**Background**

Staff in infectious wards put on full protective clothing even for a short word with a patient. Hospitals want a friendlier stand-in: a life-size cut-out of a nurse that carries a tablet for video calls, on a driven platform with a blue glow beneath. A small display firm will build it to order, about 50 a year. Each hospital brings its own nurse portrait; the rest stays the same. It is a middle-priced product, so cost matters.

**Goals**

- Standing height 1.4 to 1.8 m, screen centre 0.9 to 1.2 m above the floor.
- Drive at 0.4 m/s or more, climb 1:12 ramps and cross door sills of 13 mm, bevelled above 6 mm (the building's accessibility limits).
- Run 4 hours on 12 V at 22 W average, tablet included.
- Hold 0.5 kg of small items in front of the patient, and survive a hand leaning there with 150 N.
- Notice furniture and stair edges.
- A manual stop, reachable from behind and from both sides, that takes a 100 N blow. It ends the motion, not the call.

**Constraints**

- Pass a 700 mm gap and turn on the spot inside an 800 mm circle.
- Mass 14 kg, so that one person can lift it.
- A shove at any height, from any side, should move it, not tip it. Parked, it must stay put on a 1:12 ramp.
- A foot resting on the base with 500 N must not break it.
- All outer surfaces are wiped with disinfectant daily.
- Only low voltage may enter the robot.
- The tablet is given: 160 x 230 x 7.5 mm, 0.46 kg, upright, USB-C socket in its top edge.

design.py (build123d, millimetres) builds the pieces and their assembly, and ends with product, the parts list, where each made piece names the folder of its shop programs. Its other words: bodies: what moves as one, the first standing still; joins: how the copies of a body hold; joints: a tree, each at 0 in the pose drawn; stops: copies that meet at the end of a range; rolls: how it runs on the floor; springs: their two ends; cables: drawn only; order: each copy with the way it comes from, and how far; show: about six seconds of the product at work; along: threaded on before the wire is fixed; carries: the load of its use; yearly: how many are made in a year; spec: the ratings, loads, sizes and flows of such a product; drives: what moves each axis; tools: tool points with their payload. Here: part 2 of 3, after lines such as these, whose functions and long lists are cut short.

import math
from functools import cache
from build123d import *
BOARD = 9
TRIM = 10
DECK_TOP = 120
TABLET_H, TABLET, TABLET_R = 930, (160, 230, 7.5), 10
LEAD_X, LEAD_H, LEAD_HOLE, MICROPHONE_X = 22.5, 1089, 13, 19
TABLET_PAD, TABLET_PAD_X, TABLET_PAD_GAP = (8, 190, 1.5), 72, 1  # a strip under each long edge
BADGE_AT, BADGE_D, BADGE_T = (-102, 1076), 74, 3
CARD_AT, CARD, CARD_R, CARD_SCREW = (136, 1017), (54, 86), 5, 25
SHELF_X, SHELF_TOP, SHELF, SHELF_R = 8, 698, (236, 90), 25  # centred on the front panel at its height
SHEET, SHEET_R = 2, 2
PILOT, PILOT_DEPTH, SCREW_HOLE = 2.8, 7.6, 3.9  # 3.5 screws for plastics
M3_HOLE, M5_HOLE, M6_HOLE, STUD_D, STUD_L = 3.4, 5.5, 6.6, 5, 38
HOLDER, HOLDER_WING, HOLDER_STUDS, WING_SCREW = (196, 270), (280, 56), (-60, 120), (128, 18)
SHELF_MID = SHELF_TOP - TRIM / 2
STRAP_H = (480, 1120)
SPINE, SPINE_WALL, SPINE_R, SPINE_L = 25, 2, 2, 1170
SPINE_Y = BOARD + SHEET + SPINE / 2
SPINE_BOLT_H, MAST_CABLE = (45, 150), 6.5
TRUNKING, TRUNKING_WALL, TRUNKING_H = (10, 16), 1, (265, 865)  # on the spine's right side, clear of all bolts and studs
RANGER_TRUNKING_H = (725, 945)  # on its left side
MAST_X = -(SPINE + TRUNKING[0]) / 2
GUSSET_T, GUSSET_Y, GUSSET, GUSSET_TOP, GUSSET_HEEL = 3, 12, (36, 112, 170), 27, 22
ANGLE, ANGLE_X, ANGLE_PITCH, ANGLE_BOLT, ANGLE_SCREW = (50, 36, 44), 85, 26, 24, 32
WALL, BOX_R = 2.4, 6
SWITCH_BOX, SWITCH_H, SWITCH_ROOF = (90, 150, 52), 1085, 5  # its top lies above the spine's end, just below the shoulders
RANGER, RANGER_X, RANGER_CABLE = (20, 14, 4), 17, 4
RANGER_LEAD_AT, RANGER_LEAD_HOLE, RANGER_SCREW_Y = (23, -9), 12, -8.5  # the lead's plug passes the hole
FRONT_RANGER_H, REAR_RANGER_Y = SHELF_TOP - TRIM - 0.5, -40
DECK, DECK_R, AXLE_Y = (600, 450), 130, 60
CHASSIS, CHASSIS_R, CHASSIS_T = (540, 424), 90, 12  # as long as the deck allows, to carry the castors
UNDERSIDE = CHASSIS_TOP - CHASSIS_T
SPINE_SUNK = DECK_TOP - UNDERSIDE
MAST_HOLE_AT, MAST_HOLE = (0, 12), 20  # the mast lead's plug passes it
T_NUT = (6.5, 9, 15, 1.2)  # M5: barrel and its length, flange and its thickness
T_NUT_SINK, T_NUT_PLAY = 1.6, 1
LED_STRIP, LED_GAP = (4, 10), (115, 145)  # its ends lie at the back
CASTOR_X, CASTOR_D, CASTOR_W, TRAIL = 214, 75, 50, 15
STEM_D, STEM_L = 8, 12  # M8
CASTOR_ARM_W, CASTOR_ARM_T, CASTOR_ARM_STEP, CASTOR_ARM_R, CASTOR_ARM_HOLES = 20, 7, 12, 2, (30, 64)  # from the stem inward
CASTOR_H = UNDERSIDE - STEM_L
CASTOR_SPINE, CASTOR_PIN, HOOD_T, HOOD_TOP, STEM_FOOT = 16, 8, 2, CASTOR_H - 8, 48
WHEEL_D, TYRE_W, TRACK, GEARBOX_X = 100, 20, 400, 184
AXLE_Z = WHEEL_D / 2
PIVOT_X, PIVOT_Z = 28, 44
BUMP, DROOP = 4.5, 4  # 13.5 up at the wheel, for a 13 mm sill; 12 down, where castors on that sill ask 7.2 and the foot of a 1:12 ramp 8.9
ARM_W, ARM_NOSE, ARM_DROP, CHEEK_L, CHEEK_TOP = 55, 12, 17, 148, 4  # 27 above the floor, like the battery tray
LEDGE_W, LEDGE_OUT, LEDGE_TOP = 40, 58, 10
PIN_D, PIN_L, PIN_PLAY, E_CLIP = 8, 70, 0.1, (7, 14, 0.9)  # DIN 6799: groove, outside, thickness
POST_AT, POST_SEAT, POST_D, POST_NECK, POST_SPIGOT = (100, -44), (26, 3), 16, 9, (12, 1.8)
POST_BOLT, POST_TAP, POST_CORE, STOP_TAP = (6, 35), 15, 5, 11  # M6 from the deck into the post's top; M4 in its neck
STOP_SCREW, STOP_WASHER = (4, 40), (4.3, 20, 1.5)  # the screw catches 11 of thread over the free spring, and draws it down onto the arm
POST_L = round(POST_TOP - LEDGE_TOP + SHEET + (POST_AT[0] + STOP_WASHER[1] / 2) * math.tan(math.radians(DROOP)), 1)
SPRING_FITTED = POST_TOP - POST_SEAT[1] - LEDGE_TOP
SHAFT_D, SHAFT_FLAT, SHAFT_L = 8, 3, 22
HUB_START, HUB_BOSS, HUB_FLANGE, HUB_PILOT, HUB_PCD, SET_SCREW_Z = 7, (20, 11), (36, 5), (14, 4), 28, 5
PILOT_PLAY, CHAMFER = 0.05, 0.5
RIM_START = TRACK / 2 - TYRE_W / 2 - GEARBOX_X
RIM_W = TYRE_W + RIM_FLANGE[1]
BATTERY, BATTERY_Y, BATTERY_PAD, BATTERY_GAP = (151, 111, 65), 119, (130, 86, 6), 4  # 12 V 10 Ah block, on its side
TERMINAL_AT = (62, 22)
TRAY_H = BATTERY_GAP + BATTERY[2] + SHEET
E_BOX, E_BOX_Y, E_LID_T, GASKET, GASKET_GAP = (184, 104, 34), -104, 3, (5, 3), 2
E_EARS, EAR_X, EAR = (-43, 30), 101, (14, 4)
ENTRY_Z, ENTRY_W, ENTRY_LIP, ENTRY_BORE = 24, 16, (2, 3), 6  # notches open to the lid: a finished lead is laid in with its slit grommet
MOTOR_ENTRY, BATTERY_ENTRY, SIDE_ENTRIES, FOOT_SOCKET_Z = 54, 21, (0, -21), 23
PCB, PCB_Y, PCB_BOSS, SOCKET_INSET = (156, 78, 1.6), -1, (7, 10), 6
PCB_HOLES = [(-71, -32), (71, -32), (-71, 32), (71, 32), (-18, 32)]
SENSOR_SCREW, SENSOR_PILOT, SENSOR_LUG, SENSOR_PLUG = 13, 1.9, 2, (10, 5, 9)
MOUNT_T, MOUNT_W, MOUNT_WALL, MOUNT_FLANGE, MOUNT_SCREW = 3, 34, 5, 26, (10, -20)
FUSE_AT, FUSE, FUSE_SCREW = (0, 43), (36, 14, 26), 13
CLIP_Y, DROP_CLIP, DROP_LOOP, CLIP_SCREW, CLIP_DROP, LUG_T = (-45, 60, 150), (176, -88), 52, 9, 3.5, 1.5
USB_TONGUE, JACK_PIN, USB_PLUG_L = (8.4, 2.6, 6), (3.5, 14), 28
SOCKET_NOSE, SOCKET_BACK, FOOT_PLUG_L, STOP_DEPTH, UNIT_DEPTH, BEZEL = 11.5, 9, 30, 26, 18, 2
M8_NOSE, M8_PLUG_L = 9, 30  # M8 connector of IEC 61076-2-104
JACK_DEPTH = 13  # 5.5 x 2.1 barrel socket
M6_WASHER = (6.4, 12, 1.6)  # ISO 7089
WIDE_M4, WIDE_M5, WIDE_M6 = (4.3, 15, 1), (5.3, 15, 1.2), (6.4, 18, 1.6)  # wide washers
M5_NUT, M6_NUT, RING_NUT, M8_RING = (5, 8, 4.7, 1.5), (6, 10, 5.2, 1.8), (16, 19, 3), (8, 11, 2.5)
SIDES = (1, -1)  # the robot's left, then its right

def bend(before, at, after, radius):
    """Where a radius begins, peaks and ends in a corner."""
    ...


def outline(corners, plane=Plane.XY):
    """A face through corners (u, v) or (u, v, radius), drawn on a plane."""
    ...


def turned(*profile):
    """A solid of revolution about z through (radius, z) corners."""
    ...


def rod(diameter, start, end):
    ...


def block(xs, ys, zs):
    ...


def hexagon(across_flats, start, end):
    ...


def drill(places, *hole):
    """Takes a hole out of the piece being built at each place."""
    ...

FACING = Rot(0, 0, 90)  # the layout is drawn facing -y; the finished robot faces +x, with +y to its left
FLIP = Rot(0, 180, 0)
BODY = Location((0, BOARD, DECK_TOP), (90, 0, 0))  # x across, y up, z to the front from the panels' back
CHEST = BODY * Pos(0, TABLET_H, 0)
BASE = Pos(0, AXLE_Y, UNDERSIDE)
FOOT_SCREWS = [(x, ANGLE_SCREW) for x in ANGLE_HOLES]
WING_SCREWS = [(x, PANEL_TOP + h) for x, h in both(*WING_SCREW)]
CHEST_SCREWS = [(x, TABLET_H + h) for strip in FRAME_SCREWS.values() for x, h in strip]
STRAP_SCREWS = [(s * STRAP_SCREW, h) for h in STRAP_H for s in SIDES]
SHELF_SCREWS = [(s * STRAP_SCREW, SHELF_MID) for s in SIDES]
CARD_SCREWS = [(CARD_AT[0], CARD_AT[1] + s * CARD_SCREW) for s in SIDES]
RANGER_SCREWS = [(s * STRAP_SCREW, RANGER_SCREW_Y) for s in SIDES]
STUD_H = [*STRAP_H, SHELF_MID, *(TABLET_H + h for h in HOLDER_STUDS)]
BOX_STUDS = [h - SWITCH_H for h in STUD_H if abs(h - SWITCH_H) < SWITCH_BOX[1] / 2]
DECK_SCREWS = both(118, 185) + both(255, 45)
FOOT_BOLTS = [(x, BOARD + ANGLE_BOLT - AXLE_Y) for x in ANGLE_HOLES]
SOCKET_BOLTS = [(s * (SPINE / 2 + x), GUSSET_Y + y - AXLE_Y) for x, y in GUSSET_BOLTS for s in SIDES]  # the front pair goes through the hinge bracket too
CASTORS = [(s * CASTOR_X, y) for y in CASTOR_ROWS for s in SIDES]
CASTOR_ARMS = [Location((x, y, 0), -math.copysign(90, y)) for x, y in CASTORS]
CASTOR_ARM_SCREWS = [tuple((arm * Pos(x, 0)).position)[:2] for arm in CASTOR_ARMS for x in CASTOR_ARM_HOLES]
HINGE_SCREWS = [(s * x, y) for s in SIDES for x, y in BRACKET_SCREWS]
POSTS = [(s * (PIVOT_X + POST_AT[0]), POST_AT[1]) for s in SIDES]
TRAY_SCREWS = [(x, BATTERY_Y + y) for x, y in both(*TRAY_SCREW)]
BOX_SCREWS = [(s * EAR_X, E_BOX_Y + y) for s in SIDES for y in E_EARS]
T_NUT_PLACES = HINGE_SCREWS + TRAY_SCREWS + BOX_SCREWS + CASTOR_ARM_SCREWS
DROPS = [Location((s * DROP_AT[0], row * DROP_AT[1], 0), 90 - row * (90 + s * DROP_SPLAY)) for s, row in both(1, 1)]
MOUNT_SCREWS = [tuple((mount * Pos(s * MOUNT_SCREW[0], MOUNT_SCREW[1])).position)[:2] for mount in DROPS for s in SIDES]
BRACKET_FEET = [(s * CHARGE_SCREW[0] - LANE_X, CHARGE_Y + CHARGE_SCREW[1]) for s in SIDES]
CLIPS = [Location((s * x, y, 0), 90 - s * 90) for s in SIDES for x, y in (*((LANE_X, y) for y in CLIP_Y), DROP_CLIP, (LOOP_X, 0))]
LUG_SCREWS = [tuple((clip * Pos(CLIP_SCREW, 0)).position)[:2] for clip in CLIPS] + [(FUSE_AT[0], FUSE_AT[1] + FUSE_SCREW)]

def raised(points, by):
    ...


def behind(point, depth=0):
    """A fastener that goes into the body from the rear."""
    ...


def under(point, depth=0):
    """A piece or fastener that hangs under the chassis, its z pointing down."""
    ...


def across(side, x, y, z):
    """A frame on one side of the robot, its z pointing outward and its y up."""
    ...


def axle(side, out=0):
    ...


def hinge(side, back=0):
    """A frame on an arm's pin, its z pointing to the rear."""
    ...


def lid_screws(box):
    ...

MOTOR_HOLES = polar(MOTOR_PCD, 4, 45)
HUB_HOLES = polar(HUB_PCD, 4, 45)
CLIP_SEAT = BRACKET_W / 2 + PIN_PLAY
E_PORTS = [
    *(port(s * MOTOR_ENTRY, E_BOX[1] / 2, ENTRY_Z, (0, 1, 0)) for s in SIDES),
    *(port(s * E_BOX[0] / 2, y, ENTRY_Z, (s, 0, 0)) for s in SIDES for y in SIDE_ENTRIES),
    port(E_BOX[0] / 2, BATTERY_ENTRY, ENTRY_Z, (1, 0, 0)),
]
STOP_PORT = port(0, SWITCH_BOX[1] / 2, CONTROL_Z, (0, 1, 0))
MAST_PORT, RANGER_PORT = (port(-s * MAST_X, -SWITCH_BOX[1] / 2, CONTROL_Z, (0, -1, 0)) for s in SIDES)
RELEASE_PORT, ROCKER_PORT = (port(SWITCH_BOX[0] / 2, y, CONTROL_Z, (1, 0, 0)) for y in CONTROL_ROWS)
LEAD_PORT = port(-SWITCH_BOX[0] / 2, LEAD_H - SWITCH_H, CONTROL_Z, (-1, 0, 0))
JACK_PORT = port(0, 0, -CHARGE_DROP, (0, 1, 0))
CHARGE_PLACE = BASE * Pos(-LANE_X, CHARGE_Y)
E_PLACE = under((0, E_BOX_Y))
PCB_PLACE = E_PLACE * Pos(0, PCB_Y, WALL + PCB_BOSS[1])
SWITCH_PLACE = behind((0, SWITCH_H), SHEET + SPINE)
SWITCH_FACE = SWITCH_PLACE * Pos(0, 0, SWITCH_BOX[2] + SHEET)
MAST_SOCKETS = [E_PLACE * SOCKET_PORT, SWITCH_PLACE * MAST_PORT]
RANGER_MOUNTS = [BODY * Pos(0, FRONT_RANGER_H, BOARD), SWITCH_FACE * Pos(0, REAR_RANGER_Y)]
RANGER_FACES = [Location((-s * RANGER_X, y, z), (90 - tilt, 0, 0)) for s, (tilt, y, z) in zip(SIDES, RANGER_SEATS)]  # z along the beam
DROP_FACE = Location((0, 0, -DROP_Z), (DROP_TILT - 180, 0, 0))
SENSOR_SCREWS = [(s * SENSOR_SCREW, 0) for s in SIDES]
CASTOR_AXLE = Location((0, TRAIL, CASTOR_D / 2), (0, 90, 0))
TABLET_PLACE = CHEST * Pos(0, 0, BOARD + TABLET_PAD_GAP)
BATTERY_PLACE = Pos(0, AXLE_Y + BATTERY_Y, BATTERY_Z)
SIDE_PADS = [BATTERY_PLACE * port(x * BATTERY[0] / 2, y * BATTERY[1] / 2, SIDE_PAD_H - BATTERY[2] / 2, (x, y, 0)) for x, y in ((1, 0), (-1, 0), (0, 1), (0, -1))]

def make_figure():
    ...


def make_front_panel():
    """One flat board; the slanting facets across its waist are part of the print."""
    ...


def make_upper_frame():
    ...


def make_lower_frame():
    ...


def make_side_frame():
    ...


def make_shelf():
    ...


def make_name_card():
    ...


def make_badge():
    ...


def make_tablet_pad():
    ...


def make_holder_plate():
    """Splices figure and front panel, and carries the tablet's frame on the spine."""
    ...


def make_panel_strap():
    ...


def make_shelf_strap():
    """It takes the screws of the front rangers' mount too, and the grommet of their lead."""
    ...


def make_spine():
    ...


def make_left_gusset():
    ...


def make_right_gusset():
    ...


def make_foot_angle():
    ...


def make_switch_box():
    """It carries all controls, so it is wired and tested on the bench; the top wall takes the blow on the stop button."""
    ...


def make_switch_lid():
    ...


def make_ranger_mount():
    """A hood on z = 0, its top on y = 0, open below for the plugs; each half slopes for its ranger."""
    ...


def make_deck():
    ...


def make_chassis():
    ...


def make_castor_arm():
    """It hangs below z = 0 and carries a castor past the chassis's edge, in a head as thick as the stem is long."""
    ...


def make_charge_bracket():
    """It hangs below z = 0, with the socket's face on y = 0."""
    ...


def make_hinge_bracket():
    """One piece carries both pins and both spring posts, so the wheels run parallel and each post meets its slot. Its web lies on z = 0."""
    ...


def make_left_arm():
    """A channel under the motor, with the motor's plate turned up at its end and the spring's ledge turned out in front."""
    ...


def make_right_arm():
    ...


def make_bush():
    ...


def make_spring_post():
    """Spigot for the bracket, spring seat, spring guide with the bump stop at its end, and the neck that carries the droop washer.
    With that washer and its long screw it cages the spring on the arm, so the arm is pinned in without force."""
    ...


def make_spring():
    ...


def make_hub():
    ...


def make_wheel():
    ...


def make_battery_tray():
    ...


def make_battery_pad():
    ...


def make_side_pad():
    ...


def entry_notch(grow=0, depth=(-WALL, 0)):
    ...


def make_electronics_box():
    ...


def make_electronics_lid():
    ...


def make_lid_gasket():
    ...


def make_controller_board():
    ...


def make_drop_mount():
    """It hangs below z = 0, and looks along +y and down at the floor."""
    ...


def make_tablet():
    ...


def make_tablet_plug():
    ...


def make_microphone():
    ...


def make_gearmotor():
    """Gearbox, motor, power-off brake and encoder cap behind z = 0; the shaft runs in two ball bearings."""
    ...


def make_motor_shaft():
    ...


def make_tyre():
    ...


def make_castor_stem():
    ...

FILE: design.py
def make_castor_hood():
    r, half, spine = CASTOR_D / 2, CASTOR_W / 2, CASTOR_SPINE / 2
    with BuildPart() as hood:
        with Locations(CASTOR_AXLE):
            add(rod(CASTOR_D + 2 + 2 * HOOD_T, -half, half))
        fillet(hood.edges().filter_by(GeomType.CIRCLE), 1.5)
        drill([CASTOR_AXLE], rod(CASTOR_D + 2, -half, half))
        add(block((-half, half), (-CASTOR_D, CASTOR_D), (-r, r + 3)), mode=Mode.SUBTRACT)
        with Locations(CASTOR_AXLE):
            add(rod(CASTOR_D - 8, -spine, spine))
        web = [(0, r), (0, CASTOR_D + HOOD_T), (TRAIL, CASTOR_D + HOOD_T), (TRAIL + 0.8 * r, 1.64 * r), (TRAIL + 0.8 * r, r)]
        extrude(outline(web, Plane.YZ), spine - 1, both=True)
        add(rod(CASTOR_SPINE - 0.4, r, HOOD_TOP))
        drill([(0, 0)], rod(10, STEM_FOOT, HOOD_TOP))
        drill([CASTOR_AXLE], rod(CASTOR_PIN, -spine, spine))
    return hood.part


def make_castor_wheels():
    r, inside, outside = CASTOR_D / 2, CASTOR_SPINE / 2 + 0.2, CASTOR_W / 2
    half = [(CASTOR_PIN / 2 - 0.05, inside), (r, inside, 1.5), (r, outside, 2), (r - 6, outside), (r - 7, outside - 1.5), (9, outside - 1.5), (8, outside), (0, outside)]
    with BuildPart() as wheels:
        revolve(outline([(c[0], -c[1], *c[2:]) for c in reversed(half)] + half, Plane.XZ))
    return wheels.part


def make_battery():
    with BuildPart() as battery:
        Box(*BATTERY)
        fillet(battery.edges(), 3)
        with Locations(*((TERMINAL_AT[0], -BATTERY[1] / 2 - 3, s * TERMINAL_AT[1]) for s in SIDES)):
            Box(4.8, 6, 0.8)  # 4.8 blade terminals
    return battery.part


def make_fuse_holder():
    with BuildPart() as holder:
        with BuildSketch():
            RectangleRounded(*FUSE[:2], 3)
        extrude(amount=-FUSE[2])
        with BuildSketch():
            SlotCenterPoint((0, FUSE_SCREW / 2), (0, FUSE_SCREW), 10)
        extrude(amount=-LUG_T)
        drill([(0, FUSE_SCREW)], rod(SCREW_HOLE, -LUG_T, 0))
    return holder.part


def make_cable_clip():
    loop = Location((0, 0, -CLIP_DROP), (90, 0, 0))
    with BuildPart() as clip:
        add(block((0, CLIP_SCREW + 5), (-4.5, 4.5), (-LUG_T, 0)))
        add(loop * rod(2 * CLIP_DROP, -4.5, 4.5))
        drill([loop], rod(4.4, -5, 5))
        drill([(CLIP_SCREW, 0)], rod(SCREW_HOLE, -LUG_T, 0))
    return clip.part


def sensor(case, eyes):
    """A cased sensor that looks along z, with two lugs and a keyed plug behind."""
    with BuildPart() as unit:
        with BuildSketch():
            SlotCenterToCenter(2 * SENSOR_SCREW, 7)
        extrude(amount=SENSOR_LUG)
        with BuildSketch():
            RectangleRounded(*case[:2], 2)
        extrude(amount=case[2])
        Box(*SENSOR_PLUG, align=(Align.CENTER, Align.CENTER, Align.MAX))
        drill([(s * eyes, 0) for s in SIDES], rod(eyes + 1, case[2] - 0.5, case[2]))
        drill(SENSOR_SCREWS, rod(2.4, 0, SENSOR_LUG))
    return unit.part


def make_ranger():
    return sensor(RANGER, 2)


def make_drop_sensor():
    return sensor((18, 10, 8), 4)


def make_led_strip():
    thick, high = LED_STRIP
    with BuildPart() as strip:
        with BuildSketch():
            RectangleRounded(CHASSIS[0] + 2 * thick, CHASSIS[1] + 2 * thick, CHASSIS_R + thick)
            RectangleRounded(CHASSIS[0] + 0.1, CHASSIS[1] + 0.1, CHASSIS_R + 0.05, mode=Mode.SUBTRACT)
            with Locations((sum(LED_GAP) / 2, CHASSIS[1] / 2)):
                Rectangle(LED_GAP[1] - LED_GAP[0], 4 * thick, mode=Mode.SUBTRACT)
        extrude(amount=high)
    return strip.part


def make_entry_grommet():
    """It opens along a slit to take a finished lead, and the lid presses it shut; drawn shut, with its largest bore"""
    lip, thick = ENTRY_LIP
    with BuildPart() as grommet:
        add([entry_notch(), entry_notch(lip, (0, thick)), entry_notch(lip, (-WALL - thick, -WALL))])
        drill([(0, 0)], rod(ENTRY_BORE, -WALL - thick, thick))
    return grommet.part


def make_foot_socket():
    """It is fitted from inside, with its pigtail already on; z = 0 is the wall's outside."""
    back = -WALL - SOCKET_BACK
    with BuildPart() as socket:
        revolve(outline([(0, back), (7.5, back), (7.5, -WALL - 2), (9.5, -WALL - 2), (9.5, -WALL), (8, -WALL), (8, SOCKET_NOSE),
                         (6.2, SOCKET_NOSE), (6.2, SOCKET_NOSE - 6), (0, SOCKET_NOSE - 6)], Plane.XZ))
    return socket.part


def make_foot_plug():
    with BuildPart() as plug:
        revolve(outline([(0, -6), (6.1, -6), (6.1, 0), (8, 0), (8, -5.5), (9.2, -5.5), (9.2, 4), (7.5, 4), (7.5, 20), (5.5, 24), (5.5, FOOT_PLUG_L),
                         (3.6, FOOT_PLUG_L), (3.6, 12), (0, 12)], Plane.XZ))
    return plug.part


def make_ranger_socket():
    """It is fitted from inside, with its pigtail already on; z = 0 is the wall's outside."""
    back = -WALL - SOCKET_BACK
    with BuildPart() as socket:
        revolve(outline([(0, back), (4, back), (4, -WALL - 2), (6, -WALL - 2), (6, -WALL), (4, -WALL), (4, M8_NOSE), (2.9, M8_NOSE), (2.9, M8_NOSE - 5), (0, M8_NOSE - 5)], Plane.XZ))
    return socket.part


def make_ranger_plug():
    with BuildPart() as plug:
        revolve(outline([(0, -4.5), (2.8, -4.5), (2.8, 0), (4, 0), (4, -4.5), (5, -4.5), (5, 5), (4.5, 5), (4.5, 20), (3.2, M8_PLUG_L),
                         (RANGER_CABLE / 2 + 0.1, M8_PLUG_L), (RANGER_CABLE / 2 + 0.1, 12), (0, 12)], Plane.XZ))
    return plug.part


def panel_unit():
    """The threaded body and the bezel of a 16 mm unit."""
    return outline([(0, -UNIT_DEPTH), (7, -UNIT_DEPTH), (7, -10), (8, -10), (8, 0), (9.5, 0), (9, BEZEL), (0, BEZEL)], Plane.XZ)


def make_release_button():
    with BuildPart() as button:
        revolve(panel_unit())
        add(turned((0, BEZEL), (6, BEZEL), (6, BEZEL + 3, 1), (0, BEZEL + 3)))
    return button.part


def make_tablet_socket():
    with BuildPart() as socket:
        revolve(panel_unit())
        with Locations((0, 0, BEZEL - USB_TONGUE[2] / 2)):
            Box(*USB_TONGUE, mode=Mode.SUBTRACT)
    return socket.part


def make_stop_button():
    with BuildPart() as button:
        revolve(outline([(0, -STOP_DEPTH), (7.8, -STOP_DEPTH), (7.8, -12), (8, -12), (8, 0), (11, 0), (11, 5), (7, 6), (7, 11), (20, 13), (20, 20, 3), (0, 22)], Plane.XZ))
    return button.part


def make_main_switch():
    with BuildPart() as switch:
        add(block((-10.5, 10.5), (-7.5, 7.5), (0, 2)))
        add(block((-9.5, 9.5), (-6.35, 6.35), (-11, 0)))
        add([block((x - 0.4, x + 0.4), (-2.4, 2.4), (-17.1, -11)) for x in (-3.5, 3.5)])
        extrude(outline([(-8.3, 2), (8.3, 2), (8.3, 5.1), (0, 3.1), (-8.3, 3.1)], Plane.XZ), 5, both=True)
    return switch.part


def make_charge_socket():
    with BuildPart() as socket:
        revolve(outline([(0, -JACK_DEPTH), (3.25, -JACK_DEPTH), (3.25, -8), (4, -8), (4, 0), (5, 0), (5, 2), (2.8, 2), (2.8, -8), (1, -8), (1, 1), (0, 1)], Plane.XZ))
    return socket.part


def grommet(hole, lead):
    r, bore = hole / 2, lead / 2
    with BuildPart() as plug:
        revolve(outline([(bore, 3), (r, 3), (r + 2, 1), (r + 2, 0), (r + 0.1, 0), (r + 0.1, 1 - BOARD), (r - 1, -BOARD), (bore, -BOARD)], Plane.XZ))
    return plug.part


def make_grommet():
    return grommet(MAST_HOLE, MAST_CABLE)


def make_ranger_grommet():
    return grommet(RANGER_LEAD_HOLE, RANGER_CABLE)


def trunking(start, end):
    """Mini trunking; its snap-on lid is drawn shut, in one with the channel"""
    with BuildPart() as cover:
        with BuildSketch():
            RectangleRounded(*TRUNKING, TRUNKING_WALL)
            Rectangle(*(size - 2 * TRUNKING_WALL for size in TRUNKING), mode=Mode.SUBTRACT)
        extrude(amount=end - start)
    return cover.part


def make_cable_cover():
    return trunking(*TRUNKING_H)


def make_ranger_lead_cover():
    return trunking(*RANGER_TRUNKING_H)


def make_spine_cap():
    inside = SPINE / 2 - SPINE_WALL
    with BuildPart() as cap:
        with BuildSketch():
            RectangleRounded(SPINE, SPINE, SPINE_R)
        extrude(amount=3)
        chamfer(cap.edges().group_by(Axis.Z)[-1], 1)
        add(block((-inside, inside), (-inside, inside), (-12, 0)))
        add(block((2 - inside, inside - 2), (2 - inside, inside - 2), (-12, 0)), mode=Mode.SUBTRACT)
    return cap.part


# ---------------------------------------------------------------- standard parts
def shank(d, length):
    return turned((0, 0), (d / 2, 0), (d / 2, 0.12 * d - length), (0.38 * d, -length), (0, -length))


@cache
def button_screw(d, length):
    head, high, key = {3: (5.7, 1.65, 2), 5: (9.5, 2.75, 3), 6: (10.5, 3.3, 4)}[d]
    with BuildPart() as screw:
        revolve(outline([(0, 0), (head / 2, 0), (head / 2, 0.4 * high, 0.3 * high), (0.65 * key, high), (0, high)], Plane.XZ))
        add(shank(d, length))
        add(hexagon(key, 0.4 * high, high), mode=Mode.SUBTRACT)
    return screw.part


def make_post_screw():
    """Threaded up to its head."""
    with BuildPart() as screw:
        add(nut(STOP_SCREW[0], 7, 2.8))
        add(rod(STOP_SCREW[0], 0, 2.8))
        add(shank(*STOP_SCREW))
    return screw.part


def make_set_screw():
    with BuildPart() as screw:
        add(shank(4, 6))
        add(hexagon(2, -2.3, 0), mode=Mode.SUBTRACT)
    return screw.part


@cache
def tapping_screw(d, length):
    head, high = 0.95 * d, 0.83 * d
    with BuildPart() as screw:
        revolve(outline([(0, -length), (0.1 * d, -length), (d / 2, 0.8 * d - length), (d / 2, 0), (head, 0), (head, 0.6 * high), (0.64 * d, high), (0, high)], Plane.XZ))
        drill([Rot(0, 0, 0), Rot(0, 0, 90)], block((-d / 2, d / 2), (-d / 9, d / 9), (high / 2, high)))
    return screw.part


@cache
def stud(length):
    with BuildPart() as pin:
        add(FLIP * shank(STUD_D, length))
    return pin.part


@cache
def nut(d, flats, high, collar=0):
    corner = flats / math.sqrt(3)
    with BuildPart() as piece:
        add(hexagon(flats, 0, high))
        revolve(outline([(0, 0), (flats / 2, 0), (corner + 0.1, 0.06 * flats), (corner + 0.1, high - 0.06 * flats), (flats / 2, high), (0, high)], Plane.XZ), mode=Mode.INTERSECT)
        if collar:
            add(turned((0, high), (0.47 * flats, high), (0.4 * flats, high + collar), (0, high + collar)))
        drill([(0, 0)], rod(d, 0, high + collar))
    return piece.part


@cache
def washer(bore, outside, thick):
    with BuildPart() as piece:
        with BuildSketch():
            Circle(outside / 2)
            Circle(bore / 2, mode=Mode.SUBTRACT)
        extrude(amount=thick)
    return piece.part


@cache
def t_nut(d):
    barrel, long, flange, thick = T_NUT
    with BuildPart() as piece:
        revolve(outline([(d / 2, -long), (barrel / 2, -long), (barrel / 2, 0), (flange / 2, 0), (flange / 2, thick), (d / 2, thick)], Plane.XZ))
    return piece.part


def make_hinge_pin():
    """Full size through both ears, with a clip's groove outside each."""
    r, groove, start, end = PIN_D / 2 - 0.013, E_CLIP[0] / 2, CLIP_SEAT, CLIP_SEAT + E_CLIP[2] + 0.05
    half = [(r, start), (groove, start), (groove, end), (r, end), (r, PIN_L / 2 - CHAMFER), (r - CHAMFER, PIN_L / 2), (0, PIN_L / 2)]
    with BuildPart() as pin:
        revolve(outline([(x, -z) for x, z in reversed(half)] + half, Plane.XZ))
    return pin.part


def make_hinge_clip():
    groove, outside, thick = E_CLIP
    with BuildPart() as clip:
        add(washer(*E_CLIP))
        add(block((0, outside), (-0.43 * groove, 0.43 * groove), (0, thick)), mode=Mode.SUBTRACT)
    return clip.part


if __name__ == "__main__":
    castor_at = [Pos(x, AXLE_Y + y, 0) for x, y in CASTORS]
    spine_at = Pos(0, SPINE_Y, UNDERSIDE)
    spine_bolts = [across(1, SPINE / 2 + GUSSET_T, SPINE_Y, DECK_TOP + h) for h in SPINE_BOLT_H]
    far_side = Pos(0, 0, -SPINE - 2 * GUSSET_T) * FLIP
    stud_seats = [behind((0, h), SHEET + SPINE + WALL * (h - SWITCH_H in BOX_STUDS)) for h in STUD_H]
    t_nut_seat = BASE * Pos(0, 0, CHASSIS_T - T_NUT_SINK)
    inside_wall, inside_roof = Pos(0, 0, -WALL) * FLIP, Pos(0, 0, -SWITCH_ROOF) * FLIP
    ring_seats = [*MAST_SOCKETS, *(SWITCH_PLACE * seat for seat in (STOP_PORT * inside_roof, RELEASE_PORT * inside_wall, LEAD_PORT * inside_wall))]
    pin_ends = [hinge(s) * end for s in SIDES for end in (Location(), FLIP)]
    e_lid = E_PLACE * Pos(0, 0, E_BOX[2] + GASKET_GAP)
    sensor_faces = [*(BASE * place * DROP_FACE for place in DROPS), *(place * face for place in RANGER_MOUNTS for face in RANGER_FACES)]
    strap, angle, ranger_mount, pin, e_clip, bush, post, spring = (make_panel_strap(), make_foot_angle(), make_ranger_mount(), make_hinge_pin(),
                                                                   make_hinge_clip(), make_bush(), make_spring_post(), make_spring())
    hub, wheel, drop_mount, motor, shaft, tyre, stem = make_hub(), make_wheel(), make_drop_mount(), make_gearmotor(), make_motor_shaft(), make_tyre(), make_castor_stem()
    hood, twin, ranger, drop_sensor, entry, clip = make_castor_hood(), make_castor_wheels(), make_ranger(), make_drop_sensor(), make_entry_grommet(), make_cable_clip()
    assembly = Compound(children=[
        BASE * make_chassis(),  # Chassis-1
        BASE * Pos(0, 0, CHASSIS_T) * make_deck(),  # Deck-1
        BASE * Pos(0, 0, 1) * make_led_strip(),  # LED strip-1
        BODY * make_figure(),  # Figure-1
        BODY * make_front_panel(),  # Front panel-1
        CHEST * Pos(0, 0, BOARD) * make_upper_frame(),  # Upper frame-1
        CHEST * Pos(0, 0, BOARD) * make_lower_frame(),  # Lower frame-1
        CHEST * Pos(0, 0, BOARD) * make_side_frame(),  # Side frame-1
        *[CHEST * Pos(s * TABLET_PAD_X, 0, BOARD) * make_tablet_pad() for s in SIDES],  # Tablet pad
        TABLET_PLACE * make_tablet(),  # Tablet-1
        TABLET_PLACE * Location((LEAD_X, TABLET[1] / 2, TABLET[2] / 2), (-90, 0, 0)) * make_tablet_plug(),  # Tablet plug-1
        SWITCH_PLACE * LEAD_PORT * Pos(0, 0, BEZEL) * make_tablet_plug(),  # Tablet plug-2
        TABLET_PLACE * Location((MICROPHONE_X, -TABLET[1] / 2, TABLET[2] / 2), (90, 0, 0)) * make_microphone(),  # Microphone-1
        Pos(SHELF_X, 0, DECK_TOP + SHELF_TOP - TRIM) * make_shelf(),  # Shelf-1

        BODY * Pos(*BADGE_AT, BOARD) * make_badge(),  # Badge-1
        BODY * Pos(*CARD_AT, BOARD) * make_name_card(),  # Name card-1
        CHEST * Pos(0, 0, -SHEET) * make_holder_plate(),  # Holder plate-1
        *[behind((0, h)) * strap for h in STRAP_H],  # Panel strap
        BODY * Pos(0, SHELF_MID, -SHEET) * make_shelf_strap(),  # Shelf strap-1
        *[Pos(s * ANGLE_X, BOARD, DECK_TOP) * angle for s in SIDES],  # Foot angle
        spine_at * make_spine(),  # Spine-1
        spine_at * Pos(0, 0, SPINE_L) * make_spine_cap(),  # Spine cap-1
        Pos(MAST_X, SPINE_Y, DECK_TOP + TRUNKING_H[0]) * make_cable_cover(),  # Cable cover-1
        Pos(-MAST_X, SPINE_Y, DECK_TOP + RANGER_TRUNKING_H[0]) * make_ranger_lead_cover(),  # Ranger lead cover-1
        BASE * Pos(*MAST_HOLE_AT, SPINE_SUNK) * make_grommet(),  # Grommet-1
        under(MAST_HOLE_AT, SHEET) * make_grommet(),  # Grommet-2
        behind(*raised([RANGER_LEAD_AT], FRONT_RANGER_H), SHEET) * make_ranger_grommet(),  # Ranger grommet-1
        Pos(SPINE / 2, GUSSET_Y, DECK_TOP) * make_left_gusset(),  # Left gusset-1
        Pos(-SPINE / 2, GUSSET_Y, DECK_TOP) * make_right_gusset(),  # Right gusset-1
        SWITCH_PLACE * make_switch_box(),  # Switch box-1
        SWITCH_FACE * Pos(0, 0, -SHEET) * make_switch_lid(),  # Switch lid-1
        SWITCH_PLACE * STOP_PORT * make_stop_button(),  # Stop button-1
        SWITCH_PLACE * RELEASE_PORT * make_release_button(),  # Release button-1
        SWITCH_PLACE * ROCKER_PORT * Rot(0, 0, 90) * make_main_switch(),  # Main switch-1
        SWITCH_PLACE * LEAD_PORT * make_tablet_socket(),  # Tablet socket-1
        SWITCH_PLACE * RANGER_PORT * make_ranger_socket(),  # Ranger socket-1
        SWITCH_PLACE * RANGER_PORT * nut(*M8_RING),  # Ranger socket nut-1
        SWITCH_PLACE * RANGER_PORT * Pos(0, 0, M8_NOSE) * make_ranger_plug(),  # Ranger plug-1
        CHARGE_PLACE * make_charge_bracket(),  # Charge bracket-1
        CHARGE_PLACE * JACK_PORT * make_charge_socket(),  # Charge socket-1
        CHARGE_PLACE * JACK_PORT * Pos(0, 0, -SHEET) * FLIP * nut(8, 13, 4),  # Charge socket nut-1
        under((0, 0)) * make_hinge_bracket(),  # Hinge bracket-1
        Pos(PIVOT_X, AXLE_Y, PIVOT_Z) * make_left_arm(),  # Left arm-1
        Pos(-PIVOT_X, AXLE_Y, PIVOT_Z) * make_right_arm(),  # Right arm-1
        *[end * Pos(0, 0, ARM_W / 2) * bush for end in pin_ends],  # Bush
        *[hinge(s) * pin for s in SIDES],  # Hinge pin
        *[end * Location((0, 0, CLIP_SEAT), -90) * e_clip for end in pin_ends],  # Hinge clip
        *[under(p, SHEET) * post for p in POSTS],  # Spring post
        *[under(p, SHEET + POST_SEAT[1]) * spring for p in POSTS],  # Spring
        *[axle(s) * motor for s in SIDES],  # Gearmotor
        *[axle(s) * shaft for s in SIDES],  # Motor shaft
        *[axle(s, HUB_START) * hub for s in SIDES],  # Hub
        *[axle(s, RIM_START) * wheel for s in SIDES],  # Wheel
        *[axle(s, RIM_START) * tyre for s in SIDES],  # Tyre
        *[BASE * place * make_castor_arm() for place in CASTOR_ARMS],  # Castor arm
        *[place * stem for place in castor_at],  # Castor stem
        *[place * hood for place in castor_at],  # Castor hood
        *[place * CASTOR_AXLE * twin for place in castor_at],  # Castor wheels
        BASE * Pos(0, BATTERY_Y, -TRAY_H) * make_battery_tray(),  # Battery tray-1
        BATTERY_PLACE * make_battery(),  # Battery-1
        *[place * make_side_pad() for place in SIDE_PADS],  # Side pad
        under((0, BATTERY_Y)) * make_battery_pad(),  # Battery pad-1
        BASE * Pos(FUSE_AT) * make_fuse_holder(),  # Fuse holder-1
        E_PLACE * make_electronics_box(),  # Electronics box-1
        PCB_PLACE * make_controller_board(),  # Controller board-1
        e_lid * make_electronics_lid(),  # Electronics lid-1
        e_lid * Pos(0, 0, -GASKET[1]) * make_lid_gasket(),  # Lid gasket-1
        *[E_PLACE * place * entry for place in E_PORTS],  # Entry grommet
        *[place * make_foot_socket() for place in MAST_SOCKETS],  # Foot socket
        *[place * Pos(0, 0, SOCKET_NOSE) * make_foot_plug() for place in MAST_SOCKETS],  # Foot plug
        *[place * nut(*RING_NUT) for place in ring_seats],  # Ring nut
        *[place * ranger_mount for place in RANGER_MOUNTS],  # Ranger mount
        *[place * face * ranger for place in RANGER_MOUNTS for face in RANGER_FACES],  # Ranger
        *[BASE * place * drop_mount for place in DROPS],  # Drop mount
        *[BASE * place * DROP_FACE * drop_sensor for place in DROPS],  # Drop sensor
        *[BASE * place * clip for place in CLIPS],  # Cable clip
        *[t_nut_seat * Pos(p) * t_nut(5) for p in T_NUT_PLACES],  # T-nut
        *[under(p) * t_nut(5) for p in FOOT_BOLTS],  # T-nut
        *[under(p, CASTOR_ARM_T) * button_screw(5, 16) for p in CASTOR_ARM_SCREWS],  # Castor arm screw
        *[under(p) * tapping_screw(3.5, 18) for p in DECK_SCREWS],  # Deck screw
        *[under(p, SHEET) * button_screw(5, 12) for p in HINGE_SCREWS],  # Hinge screw
        *[under(p, SHEET) * button_screw(5, 12) for p in TRAY_SCREWS],  # Tray screw
        *[under(p, EAR[1]) * button_screw(5, 12) for p in BOX_SCREWS],  # Box screw
        *[under(p, SHEET + POST_L) * washer(*STOP_WASHER) for p in POSTS],  # Stop washer
        *[under(p, SHEET + POST_L + STOP_WASHER[2]) * make_post_screw() for p in POSTS],  # Post screw
        *[BASE * Pos(*p, SPINE_SUNK) * washer(*M6_WASHER) for p in POSTS],  # Post washer
        *[BASE * Pos(*p, SPINE_SUNK + M6_WASHER[2]) * button_screw(*POST_BOLT) for p in POSTS],  # Post bolt
        *[axle(s, SHEET) * Pos(p) * button_screw(3, 8) for s in SIDES for p in MOTOR_HOLES],  # Motor screw
        *[axle(s, RIM_START + RIM_W) * Pos(p) * button_screw(3, 10) for s in SIDES for p in HUB_HOLES],  # Wheel screw
        *[axle(s, HUB_START + SET_SCREW_Z) * Location((0, -SHAFT_FLAT - 6, 0), (90, 0, 0)) * make_set_screw() for s in SIDES],  # Set screw
        *[BASE * Pos(*p, SPINE_SUNK + GUSSET_T) * button_screw(6, 35) for p in SOCKET_BOLTS],  # Gusset bolt
        *[under(p) * washer(*WIDE_M6) for p in SOCKET_BOLTS[2:]],  # Gusset washer
        *[under(p, SHEET) * nut(*M6_NUT) for p in SOCKET_BOLTS[:2]],  # Gusset nut
        *[under(p, WIDE_M6[2]) * nut(*M6_NUT) for p in SOCKET_BOLTS[2:]],  # Gusset nut
        *[place * button_screw(6, 40) for place in spine_bolts],  # Spine bolt
        *[place * far_side * washer(*M6_WASHER) for place in spine_bolts],  # Spine washer
        *[place * far_side * Pos(0, 0, M6_WASHER[2]) * nut(*M6_NUT) for place in spine_bolts],  # Spine nut
        *[BASE * Pos(*p, SPINE_SUNK + SHEET) * button_screw(5, 25) for p in FOOT_BOLTS],  # Foot bolt
        *[behind((0, h)) * stud(STUD_L) for h in STUD_H[:3]],  # Strap stud
        *[behind((0, h)) * stud(STUD_L) for h in STUD_H[3:]],  # Holder stud
        *[place * washer(*WIDE_M5) for place in stud_seats],  # Stud washer
        *[place * Pos(0, 0, WIDE_M5[2]) * nut(*M5_NUT) for place in stud_seats],  # Stud nut
        *[behind(p, SHEET) * tapping_screw(3.5, 18) for p in CHEST_SCREWS],  # Frame screw
        *[behind(p, SHEET) * tapping_screw(3.5, 8) for p in WING_SCREWS + STRAP_SCREWS],  # Panel screw
        *[behind(p, SHEET) * tapping_screw(3.5, 8) for p in FOOT_SCREWS],  # Angle screw
        *[behind(p, SHEET) * tapping_screw(3.5, 32) for p in SHELF_SCREWS],  # Shelf screw
        *[behind(p) * tapping_screw(2.9, 16) for p in CARD_SCREWS],  # Card screw
        behind(BADGE_AT) * washer(*WIDE_M4),  # Badge washer-1
        behind(BADGE_AT, WIDE_M4[2]) * tapping_screw(3.5, 9.5),  # Badge screw-1
        *[under(p, MOUNT_T) * tapping_screw(3.5, 13) for p in MOUNT_SCREWS],  # Mount screw
        *[under(p, SHEET) * tapping_screw(3.5, 13) for p in BRACKET_FEET],  # Charge bracket screw
        *[behind(p, SHEET) * tapping_screw(2.9, 19) for p in raised(RANGER_SCREWS, FRONT_RANGER_H)],  # Front mount screw
        *[RANGER_MOUNTS[1] * Pos(*p, -SHEET) * FLIP * tapping_screw(2.9, 9.5) for p in RANGER_SCREWS],  # Rear mount screw
        *[under(p, LUG_T) * tapping_screw(3.5, 9.5) for p in LUG_SCREWS],  # Lug screw
        *[face * Pos(*p, SENSOR_LUG) * tapping_screw(2.2, 6.5) for face in sensor_faces for p in SENSOR_SCREWS],  # Ranger screw
        *[PCB_PLACE * Pos(*p, PCB[2]) * tapping_screw(2.9, 9.5) for p in PCB_HOLES],  # Board screw
        *[e_lid * Pos(*p, E_LID_T) * tapping_screw(2.9, 9.5) for p in lid_screws(E_BOX)],  # Electronics lid screw
        *[SWITCH_FACE * Pos(p) * tapping_screw(2.9, 9.5) for p in lid_screws(SWITCH_BOX)],  # Switch lid screw
    ])
    assembly.location = FACING


# ---------------------------------------------------------------- the product
def world(*point):
    """A point or direction of the layout, as the finished robot stands."""
    return [round(v, 3) for v in (FACING * Pos(*point)).position]


def made(name, material, finish):
    return {name: {"folder": name.lower().replace(" ", "_"), "material": material, "finish": finish}}


def bought(name, finish, material, grams, *threads):
    return {"bought": name, "finish": finish, "material": material, "grams": grams, **({"threads": list(threads)} if threads else {})}


def thread(male, d, pitch, start, end, at=(0, 0)):
    return {"male": male, "d": d, "pitch": pitch, "from": [*at, start], "to": [*at, end]}


def copies(name, *numbers):
    """Copies by number: one number counts from 1, two give the first and the last."""
    first, last = (1, *numbers)[-2:] if numbers else (1, 1)
    return [f"{name}-{k}" for k in range(first, last + 1)]


def one(name, k):
    return copies(name, k, k)


def put(names, way=None, travel=20):
    return {"put": names, **({"from": world(*way), "travel": travel} if way else {})}


def group(name, steps, way, travel):
    return [{"group": name, "steps": steps}, put(["@" + name], way, travel)]


UP, DOWN, FRONT, REAR, LEFT, RIGHT = (0, 0, 1), (0, 0, -1), (0, -1, 0), (0, 1, 0), (1, 0, 0), (-1, 0, 0)
WHITE, STEEL, ALLOY, BLACK = "white plastic", "zinc steel", "aluminium", "black plastic"
GEARMOTOR = "planetary DC gear motor 36 mm, 12 V 20 W, 51:1, ball-bearing output for 120 N radial, with power-off brake 0.0065 N m 2.4 W and Hall encoder"
CASTOR = "twin-wheel swivel castor 75 mm, short offset of 15, stem M8x12"
STEM_THREAD = thread(True, STEM_D, 1.25, CASTOR_H + STEM_L, CASTOR_H)
STANDARD = {
    "ISO7380 M5x12": ["Hinge screw", "Tray screw", "Box screw"], "ISO7380 M5x25": ["Foot bolt"], "ISO7380 M6x35": ["Gusset bolt", "Post bolt"],
    "ISO7380 M6x40": ["Spine bolt"], "ISO7380 M3x8": ["Motor screw"], "ISO7380 M3x10": ["Wheel screw"], "ISO4017 M4x40": ["Post screw"],
    "ISO4026 M4x6": ["Set screw"], "ISO7040 M5": ["Stud nut"], "ISO7040 M6": ["Gusset nut", "Spine nut"], "DIN6799 7": ["Hinge clip"],
    "ISO7380 M5x16": ["Castor arm screw"], "ISO7089 M6": ["Spine washer", "Post washer"], "ISO4035 M8x1": ["Charge socket nut"],
    "STUD M5x38": ["Strap stud", "Holder stud"], "SWITCH rocker": ["Main switch"], "JACK 5.5x2.1": ["Charge socket"],
    "TAPPING 3.5x8": ["Panel screw", "Angle screw"], "TAPPING 3.5x9.5": ["Badge screw", "Lug screw"],
    "TAPPING 3.5x13": ["Mount screw", "Charge bracket screw"], "TAPPING 2.9x16": ["Card screw"], "TAPPING 2.9x19": ["Front mount screw"],
    "TAPPING 3.5x18": ["Deck screw", "Frame screw"], "TAPPING 3.5x32": ["Shelf screw"], "TAPPING 2.2x6.5": ["Ranger screw"],
    "TAPPING 2.9x9.5": ["Board screw", "Electronics lid screw", "Switch lid screw", "Rear mount screw"],
}
pieces = {
    # The boards are sealed with washable paint and carry a laminated vinyl print; each takes its print's main colour
    **made("Figure", "plywood", "#9cc23a paint"),
    **made("Front panel", "plywood", "#e6e4ea paint"),
    **made("Deck", "plywood", "#1f64b4 paint"),
    **made("Upper frame", "PVC", WHITE), **made("Lower frame", "PVC", WHITE), **made("Side frame", "PVC", WHITE),
    **made("Shelf", "PVC", WHITE), **made("Name card", "PVC", WHITE), **made("Badge", "PVC", "#3c559c plastic"),
    **made("Chassis", "plywood", "dark grey paint"), **made("Castor arm", "aluminium 6061-T6", "black anodised aluminium"),
    **made("Spine", "aluminium 6063-T6", ALLOY),
    **made("Holder plate", "aluminium 5052-H32", ALLOY), **made("Panel strap", "aluminium 5052-H32", ALLOY),
    **made("Foot angle", "aluminium 5052-H32", ALLOY), **made("Battery tray", "aluminium 5052-H32", ALLOY),
    **made("Switch lid", "aluminium 5052-H32", ALLOY), **made("Shelf strap", "aluminium 5052-H32", ALLOY), **made("Charge bracket", "aluminium 5052-H32", ALLOY),
    **made("Left gusset", "mild steel S235", "white paint"), **made("Right gusset", "mild steel S235", "white paint"),
    **made("Hinge bracket", "steel DC01", STEEL), **made("Left arm", "steel DC01", STEEL), **made("Right arm", "steel DC01", STEEL),
    **made("Bush", "acetal (POM)", WHITE),
    **made("Spring", "spring steel", "blackened steel"), **made("Spring post", "aluminium 6061-T6", ALLOY),
    **made("Hub", "aluminium 6061-T6", ALLOY), **made("Wheel", "aluminium 6061-T6", ALLOY),
    **made("Switch box", "PETG", WHITE), **made("Electronics box", "PETG", "dark grey plastic"), **made("Ranger mount", "PETG", WHITE), **made("Drop mount", "PETG", BLACK),
    **made("Electronics lid", "aluminium 5052-H32", ALLOY), **made("Controller board", "FR4", "green plastic"),
    **made("Tablet pad", "foam", "black rubber"), **made("Battery pad", "foam", "black rubber"), **made("Side pad", "foam", "black rubber"),
    **made("Lid gasket", "foam", "black rubber"),
    "Tablet": bought("tablet computer 10 inch with camera and speaker, 5 V 10 W", "#08080a plastic", "glass", 460),
    "Tablet plug": bought("USB-C plug on its lead, 5 V 2 A", WHITE, "PVC", 4),
    "Microphone": bought("plug-in microphone, 3.5 mm jack", "#34508f plastic", "ABS", 3),
    "Gearmotor": bought(GEARMOTOR, "steel", "steel", 500, *(thread(False, 3, 0.5, 0, -8, p) for p in MOTOR_HOLES)),
    "Motor shaft": bought(GEARMOTOR, "steel", "steel", 12),
    "Hinge pin": bought("hinge pin 8 x 70 with two clip grooves, hardened and ground", "steel", "steel", 27),
    "Tyre": bought("solid tyre 100 x 20, non-marking", "dark grey rubber", "rubber", 50),
    "Castor stem": bought(CASTOR, STEEL, "steel", 42, STEM_THREAD), "Castor hood": bought(CASTOR, BLACK, "PA6", 42), "Castor wheels": bought(CASTOR, BLACK, "PA6", 66),
    "Battery": bought("sealed lead-acid battery 12 V 10 Ah", BLACK, "ABS", 3200),
    "Fuse holder": bought("blade fuse holder with 10 A fuse", BLACK, "PA6", 12),
    "LED strip": bought("LED strip, blue, 12 V 4 W, silicone sleeve, self-adhesive, 1.7 m", "#2a2aff plastic", "silicone", 79),
    "Ranger": bought("time-of-flight range sensor, 8 x 8 zones over 60 x 60 degrees, 3.5 m, 5 V 0.3 W, I2C at 3.3 V with four addresses by jumper", BLACK, "ABS", 4),
    "Drop sensor": bought("time-of-flight distance switch, narrow beam, set to 350 mm, 3.3 V", BLACK, "ABS", 3),
    "Stop button": bought("emergency stop button 16 mm, latching, 1 NC, 3 A", "#d01818 plastic", "PA6", 22, thread(True, 16, 1, 0, -12)),
    "Release button": bought("push button 16 mm, momentary, 1 NO, 3 A", "#e0b818 plastic", "PA6", 8, thread(True, 16, 1, 0, -10)),
    "Tablet socket": bought("USB-C panel socket M16 with pigtail, 5 V 3 A, source type with 10 k pull-ups on CC", BLACK, "PA6", 7, thread(True, 16, 1, 0, -10)),
    "Foot socket": bought("GX16 rear-mounted panel connector with pigtail, 8 pins, 5 A", "chrome", "zinc", 10, thread(True, 16, 1, SOCKET_NOSE, -WALL)),
    "Foot plug": bought("GX16 cable plug, 8 pins, 5 A", "chrome", "zinc", 16, thread(False, 16, 1, -5.5, 0)),
    "Ranger socket": bought("M8 rear-mounted panel connector with pigtail, 4 pins, 3 A", "chrome", "brass", 5, thread(True, 8, 1, M8_NOSE, -WALL)),
    "Ranger plug": bought("M8 cable plug, 4 pins, 3 A", BLACK, "PA6", 6, thread(False, 8, 1, -4.5, 0)),
    "Ranger socket nut": bought("panel nut M8x1", "chrome", "brass", 1, thread(False, 8, 1, 0, M8_RING[2])),
    "Ring nut": bought("panel nut M16x1", "chrome", "brass", 2, thread(False, 16, 1, 0, RING_NUT[2])),
    "Entry grommet": bought("slit gripping grommet for cables of 3 to 6 mm in a 16 mm notch", "black rubber", "rubber", 3),
    "Grommet": bought("slit gripping grommet for 6.5 mm cable in a 20 mm hole", "black rubber", "rubber", 4),
    "Ranger grommet": bought("slit gripping grommet for 4 mm cable in a 12 mm hole", "black rubber", "rubber", 1.5),
    "Cable cover": bought("mini trunking 16 x 10 with snap-on lid, self-adhesive, 600 long", WHITE, "PVC", 40),
    "Ranger lead cover": bought("mini trunking 16 x 10 with snap-on lid, self-adhesive, 220 long", WHITE, "PVC", 15),
    "Spine cap": bought("ribbed end cap for 25 x 25 tube", WHITE, "LDPE", 3),
    "Cable clip": bought("P-clip for 4 mm cable", BLACK, "PA6", 1),
    "T-nut": bought("pronged T-nut M5", STEEL, "steel", 3, thread(False, 5, 0.8, T_NUT[3], -T_NUT[1])),
    "Stud washer": bought("wide washer 5.3 x 15 x 1.2", STEEL, "steel", 1.5), "Stop washer": bought("wide washer 4.3 x 20 x 1.5", STEEL, "steel", 3.5),
    "Gusset washer": bought("wide washer 6.4 x 18 x 1.6", STEEL, "steel", 2.8), "Badge washer": bought("wide washer 4.3 x 15 x 1", STEEL, "steel", 1.3),
    **{name: {"bought": size} for size, names in STANDARD.items() for name in names},
}

bodies, joints, stops, springs, drives, rolling, drive_steps, castor_steps = {"base": ["Chassis-1"]}, [], [], [], [], [], [], []
for k, (side, hand) in enumerate(zip(SIDES, ("left", "right")), 1):
    arm, wheel, out, inboard = f"{hand} arm", f"{hand} wheel", (side, 0, 0), (-side, 0, 0)
    arm_copy, motor_screws, wheel_screws = f"{hand.title()} arm-1", copies("Motor screw", 4 * k - 3, 4 * k), copies("Wheel screw", 4 * k - 3, 4 * k)
    post_x, post_y = POSTS[k - 1][0], AXLE_Y + POSTS[k - 1][1]
    bodies[arm] = [arm_copy, f"Gearmotor-{k}", *copies("Bush", 2 * k - 1, 2 * k), *motor_screws]
    bodies[wheel] = [f"{name}-{k}" for name in ("Motor shaft", "Hub", "Set screw", "Wheel", "Tyre")] + wheel_screws
    joints += [{"name": arm, "type": "hinge", "on": "base", "moves": arm, "at": world(*hinge(side).position), "axis": world(0, -side, 0), "range": [-DROOP, BUMP],
                "lifted": True},
               {"name": wheel, "type": "hinge", "on": arm, "moves": wheel, "at": world(side * TRACK / 2, AXLE_Y, AXLE_Z), "axis": world(*LEFT)}]
    stops += [{"joint": arm, "at": BUMP, "between": [arm_copy, f"Spring post-{k}"]}, {"joint": arm, "at": -DROOP, "between": [arm_copy, f"Stop washer-{k}"]}]
    springs.append({"copy": f"Spring-{k}", "from": ["base", world(post_x, post_y, PIVOT_Z + LEDGE_TOP + SPRING_FITTED)], "to": [arm, world(post_x, post_y, PIVOT_Z + LEDGE_TOP)]})
    # 0.018 N m/A x 51 x 73 %, above 0.2 A at no load: 1.0 N m at 1.7 A, 1.8 N m at the driver's 2.9 A limit; 95 rpm is 0.5 m/s.
    # The brake gives 0.33 N m at the wheel. With the gearboxes' drag the pair holds 17 N: more than the 13.4 of a 1:12 ramp, and less than overturns
    # the robot at any height, so a shove rolls it. It is the parking brake too, so the castors need no locks.
    # The controller starts and stops at 1.8 m/s2 at most, which lifts no castor: in 80 mm from 0.5 m/s.
    drives.append({"joint": wheel, "by": [f"Gearmotor-{k}", f"Motor shaft-{k}"], "rated": 1.0, "peak": 1.8, "speed": 570, "brake": True})
    rolling.append([wheel, f"Tyre-{k}"])
    drive_steps += group(f"{hand} drive", [
        put([arm_copy]), put(one("Bush", 2 * k - 1), REAR), put(one("Bush", 2 * k), FRONT),
        put([f"Gearmotor-{k}", f"Motor shaft-{k}"], inboard, 195), put(motor_screws, out), put(one("Hub", k), out, 30), put(one("Set screw", k), DOWN, 12),
        *group(f"{hand} tyred wheel", [put(one("Wheel", k)), put(one("Tyre", k), inboard, 30)], out, 30), put(wheel_screws, out),
        put(one("Spring", k), UP, 40), put(one("Spring post", k), UP, 60),
        put(one("Stop washer", k), DOWN), put(one("Post screw", k), DOWN, 45)], DOWN, 100)  # the spring is now caged, and the arm rests on its droop stop
    drive_steps += [put(one("Hinge pin", k), REAR, 75), put(copies("Hinge clip", 2 * k - 1, 2 * k), DOWN, 20), put(one("Post washer", k), UP), put(one("Post bolt", k), UP, 40)]
    for row, n in (("front", k), ("rear", k + 2)):
        swivel, roller, (x, y) = f"{row} {hand} swivel", f"{row} {hand} castor wheel", CASTORS[n - 1]
        bodies[swivel], bodies[roller] = one("Castor hood", n), one("Castor wheels", n)
        joints += [{"name": swivel, "type": "hinge", "on": "base", "moves": swivel, "at": world(x, AXLE_Y + y, HOOD_TOP), "axis": world(*UP)},
                   {"name": roller, "type": "hinge", "on": swivel, "moves": roller, "at": world(x, AXLE_Y + y + TRAIL, CASTOR_D / 2), "axis": world(*LEFT)}]
        rolling.append([roller, f"Castor wheels-{n}"])
        castor_steps.append(put([f"Castor {part}-{n}" for part in ("stem", "hood", "wheels")], DOWN, 30))
swivels = [name for name in bodies if name.endswith("swivel")]
straps = copies("Panel strap", len(STRAP_H)) + ["Shelf strap-1"]
top_nuts = copies("T-nut", len(T_NUT_PLACES))
foot_nuts = copies("T-nut", len(T_NUT_PLACES) + 1, len(T_NUT_PLACES) + len(FOOT_BOLTS))

# Pads, gasket, trunking and LED strip are self-adhesive. Screws in metal without a lock nut, and the castors' stems, take medium threadlocker.
joins = [
    *([name, "Chassis-1", "press"] for name in top_nuts + foot_nuts),
    *([f"Strap stud-{k}", name, "press"] for k, name in enumerate(straps, 1)),
    *([name, "Holder plate-1", "press"] for name in copies("Holder stud", len(HOLDER_STUDS))),
    *([f"Bush-{k}", "Left arm-1" if k < 3 else "Right arm-1", "press"] for k in (1, 2, 3, 4)),
    *([f"Hinge clip-{k}", f"Hinge pin-{(k + 1) // 2}", "snap"] for k in (1, 2, 3, 4)),
    *([f"Tyre-{k}", f"Wheel-{k}", "glue"] for k in (1, 2)),
    ["LED strip-1", "Chassis-1", "glue"], *([name, "Tablet-1", "glue"] for name in copies("Tablet pad", 2)),
    *([name, "Battery-1", "glue"] for name in copies("Side pad", 4)),
    ["Battery pad-1", "Chassis-1", "glue"], ["Lid gasket-1", "Electronics lid-1", "glue"], ["Cable cover-1", "Spine-1", "glue"],
    ["Ranger lead cover-1", "Spine-1", "glue"], ["Ranger grommet-1", "Front panel-1", "press"],
    ["Spine cap-1", "Spine-1", "press"], ["Grommet-1", "Deck-1", "press"], ["Grommet-2", "Chassis-1", "press"], ["Main switch-1", "Switch box-1", "snap"],
    ["Tablet plug-1", "Tablet-1", "press"], ["Tablet plug-2", "Tablet socket-1", "press"], ["Microphone-1", "Tablet-1", "press"],  # held by the sockets' contact springs
]


def sensor_steps(name, place, first):
    """A sensor goes onto its mount with two screws."""
    beam = Plane(place).z_dir
    return [put([name], beam), put(copies("Ranger screw", first, first + 1), beam)]


def drop_steps(k):
    return group(f"drop sensor {k}", [put(one("Drop mount", k)), *sensor_steps(f"Drop sensor-{k}", DROPS[k - 1] * DROP_FACE, 2 * k - 1)], DOWN, 45)


def ranger_steps(k, way):
    """A mount with its two rangers and their lead, built aside."""
    steps = [put(one("Ranger mount", k))]
    for n, face in enumerate(RANGER_FACES, 2 * k - 1):
        steps += sensor_steps(f"Ranger-{n}", RANGER_MOUNTS[k - 1] * face, 2 * (len(DROPS) + n) - 1)
    return group(f"rangers {k}", steps, way, 30)


def stud_steps(in_box):
    """The nuts that hold the body to the spine: two of them hold the switch box too."""
    numbers = [k for k, h in enumerate(STUD_H, 1) if (h - SWITCH_H in BOX_STUDS) == in_box]
    return [put([f"{name}-{k}" for k in numbers], REAR, 60) for name in ("Stud washer", "Stud nut")]


# Every lead is finished and tested beforehand. Those of the base are laid into the open electronics box with their grommets;
# the mast lead's plug is dropped through the deck, the front rangers' is passed through the panel, and both leads are laid into their open trunking.
order = [
    put(["Chassis-1"]), put(top_nuts, UP), put(foot_nuts, DOWN), put(["LED strip-1"], DOWN), put(["Battery pad-1"], DOWN),
    put(["Deck-1"], UP), put(copies("Deck screw", len(DECK_SCREWS)), DOWN, 25), put(["Hinge bracket-1"], DOWN), put(copies("Hinge screw", len(HINGE_SCREWS)), DOWN, 75),
    put(["Left gusset-1", "Right gusset-1"], UP), put(copies("Gusset bolt", 4), UP, 40), put(copies("Gusset washer", 2), DOWN), put(copies("Gusset nut", 4), DOWN, 75),
    put(["Spine-1"], UP, 200), put(copies("Spine bolt", 2), LEFT, 45), put(copies("Spine washer", 2), RIGHT), put(copies("Spine nut", 2), RIGHT),
    put(["Spine cap-1"], UP), put(["Cable cover-1"], RIGHT), put(["Ranger lead cover-1"], LEFT),
    *(step for k in range(1, len(DROPS) + 1) for step in drop_steps(k)), put(copies("Mount screw", len(MOUNT_SCREWS)), DOWN, 45),
    *group("charge inlet", [put(["Charge bracket-1"]), put(["Charge socket-1"], REAR), put(["Charge socket nut-1"], FRONT, 12)], DOWN, 30),
    put(copies("Charge bracket screw", 2), DOWN, 45),
    put(copies("Cable clip", len(CLIPS)) + ["Fuse holder-1"], DOWN, 40), put(copies("Lug screw", len(LUG_SCREWS)), DOWN, 35), *drive_steps,

    put(copies("Castor arm", len(CASTORS)), DOWN), put(copies("Castor arm screw", len(CASTOR_ARM_SCREWS)), DOWN, 35), *castor_steps,
    *group("electronics", [
        put(["Electronics box-1"]), put(["Foot socket-1"], FRONT, 18), put(["Ring nut-1"], REAR),
        put(["Controller board-1"], DOWN, 30), put(copies("Board screw", len(PCB_HOLES)), DOWN, 35)], DOWN, 40),
    put(copies("Box screw", 4), DOWN, 50), put(["Foot plug-1"], REAR, 10), put(["Grommet-1"], UP), put(["Grommet-2"], DOWN, 12),
    put(copies("Entry grommet", len(E_PORTS)), DOWN, 25),
    *group("electronics cover", [put(["Electronics lid-1"]), put(["Lid gasket-1"], UP)], DOWN, 20), put(copies("Electronics lid screw", 4), DOWN),
    *group("battery pack", [put(["Battery tray-1"]), *group("padded battery", [
        put(["Battery-1"]), *(put(one("Side pad", k), way) for k, way in enumerate((LEFT, RIGHT, REAR, FRONT), 1))], UP, 80)], DOWN, 80), put(copies("Tray screw", 4), DOWN, 80),
    *group("body", [
        put(["Holder plate-1"]), put(copies("Holder stud", len(HOLDER_STUDS)), FRONT, 45), put(["Front panel-1"], FRONT), put(["Figure-1"], FRONT), put(copies("Panel screw", 4), REAR),
        *(step for k, name in enumerate(straps, 1) for step in group(f"strap {k}", [put([name]), put(one("Strap stud", k), FRONT, 40)], REAR, 20)),
        put(copies("Panel screw", 5, 8), REAR), *ranger_steps(1, FRONT), put(copies("Front mount screw", 2), REAR, 25), put(["Ranger grommet-1"], REAR),
        put(["Shelf-1"], FRONT), put(copies("Shelf screw", 2), REAR, 40),
        *group("padded tablet", [put(["Tablet-1"]), put(copies("Tablet pad", 2), REAR)], FRONT, 20),
        put(["Upper frame-1", "Lower frame-1", "Side frame-1"], FRONT),
        put(copies("Frame screw", len(CHEST_SCREWS)), REAR, 25), put(["Name card-1", "Badge-1"], FRONT), put(copies("Card screw", 2), REAR),
        put(["Badge washer-1"], REAR), put(["Badge screw-1"], REAR), put(copies("Foot angle", 2), REAR), put(copies("Angle screw", 4), REAR, 15)], FRONT, 60),
    put(copies("Foot bolt", 4), UP, 45), *stud_steps(in_box=False),
    *group("controls", [
        put(["Switch box-1"]), put(["Foot socket-2"], UP, 18), put(["Ring nut-2"], DOWN), put(["Ranger socket-1"], UP, 18), put(["Ranger socket nut-1"], DOWN),
        put(["Stop button-1"], UP, 35), put(["Ring nut-3"], DOWN, 28),
        put(["Release button-1", "Main switch-1"], RIGHT, 25), put(["Ring nut-4"], LEFT),
        put(["Tablet socket-1"], LEFT, 25), put(["Ring nut-5"], RIGHT, 17)], REAR, 20),
    *stud_steps(in_box=True), *group("switch cover", [put(["Switch lid-1"]), *ranger_steps(2, REAR), put(copies("Rear mount screw", 2), FRONT)], REAR, 20),
    put(copies("Switch lid screw", 4), REAR), put(["Foot plug-2", "Ranger plug-1"], DOWN), put(["Tablet plug-1"], UP, 15), put(["Tablet plug-2"], LEFT, 15), put(["Microphone-1"], DOWN),
]


def cable(d, finish, *corners, start=()):
    """A cable on the base that takes each corner with a radius of a little over three diameters."""
    points = [Vector(c) for c in corners]
    ways = [(b - a).normalized() for a, b in zip(points, points[1:])]
    through = [(points[0], ways[0])]
    for before, at, after, way_in, way_out in zip(points, points[1:], points[2:], ways, ways[1:]):
        through += zip(bend(before, at, after, 3.1 * d), (way_in, (way_in + way_out).normalized(), way_out))
    through.append((points[-1], ways[-1]))
    return {"d": d, "finish": finish, "through": [*start, *(["base", world(*p), world(*w)] for p, w in through)]}


def spot(place, *point):
    return tuple((place * Pos(*point)).position)


PORT_Z, RUN_Z, FUSE_Z = UNDERSIDE - ENTRY_Z, UNDERSIDE - CLIP_DROP, UNDERSIDE - FUSE[2] / 2
BOX_MID, BOX_SIDE = AXLE_Y + E_BOX_Y, E_BOX[0] / 2
BOX_REAR, REAR_SOCKETS, SIDE_SOCKETS = BOX_MID + E_BOX[1] / 2, BOX_MID + PCB_Y + PCB[1] / 2 - SOCKET_INSET, PCB[0] / 2 - SOCKET_INSET
LANE_ENTRY_Y, DROP_ENTRY_Y = (BOX_MID + y for y in SIDE_ENTRIES)
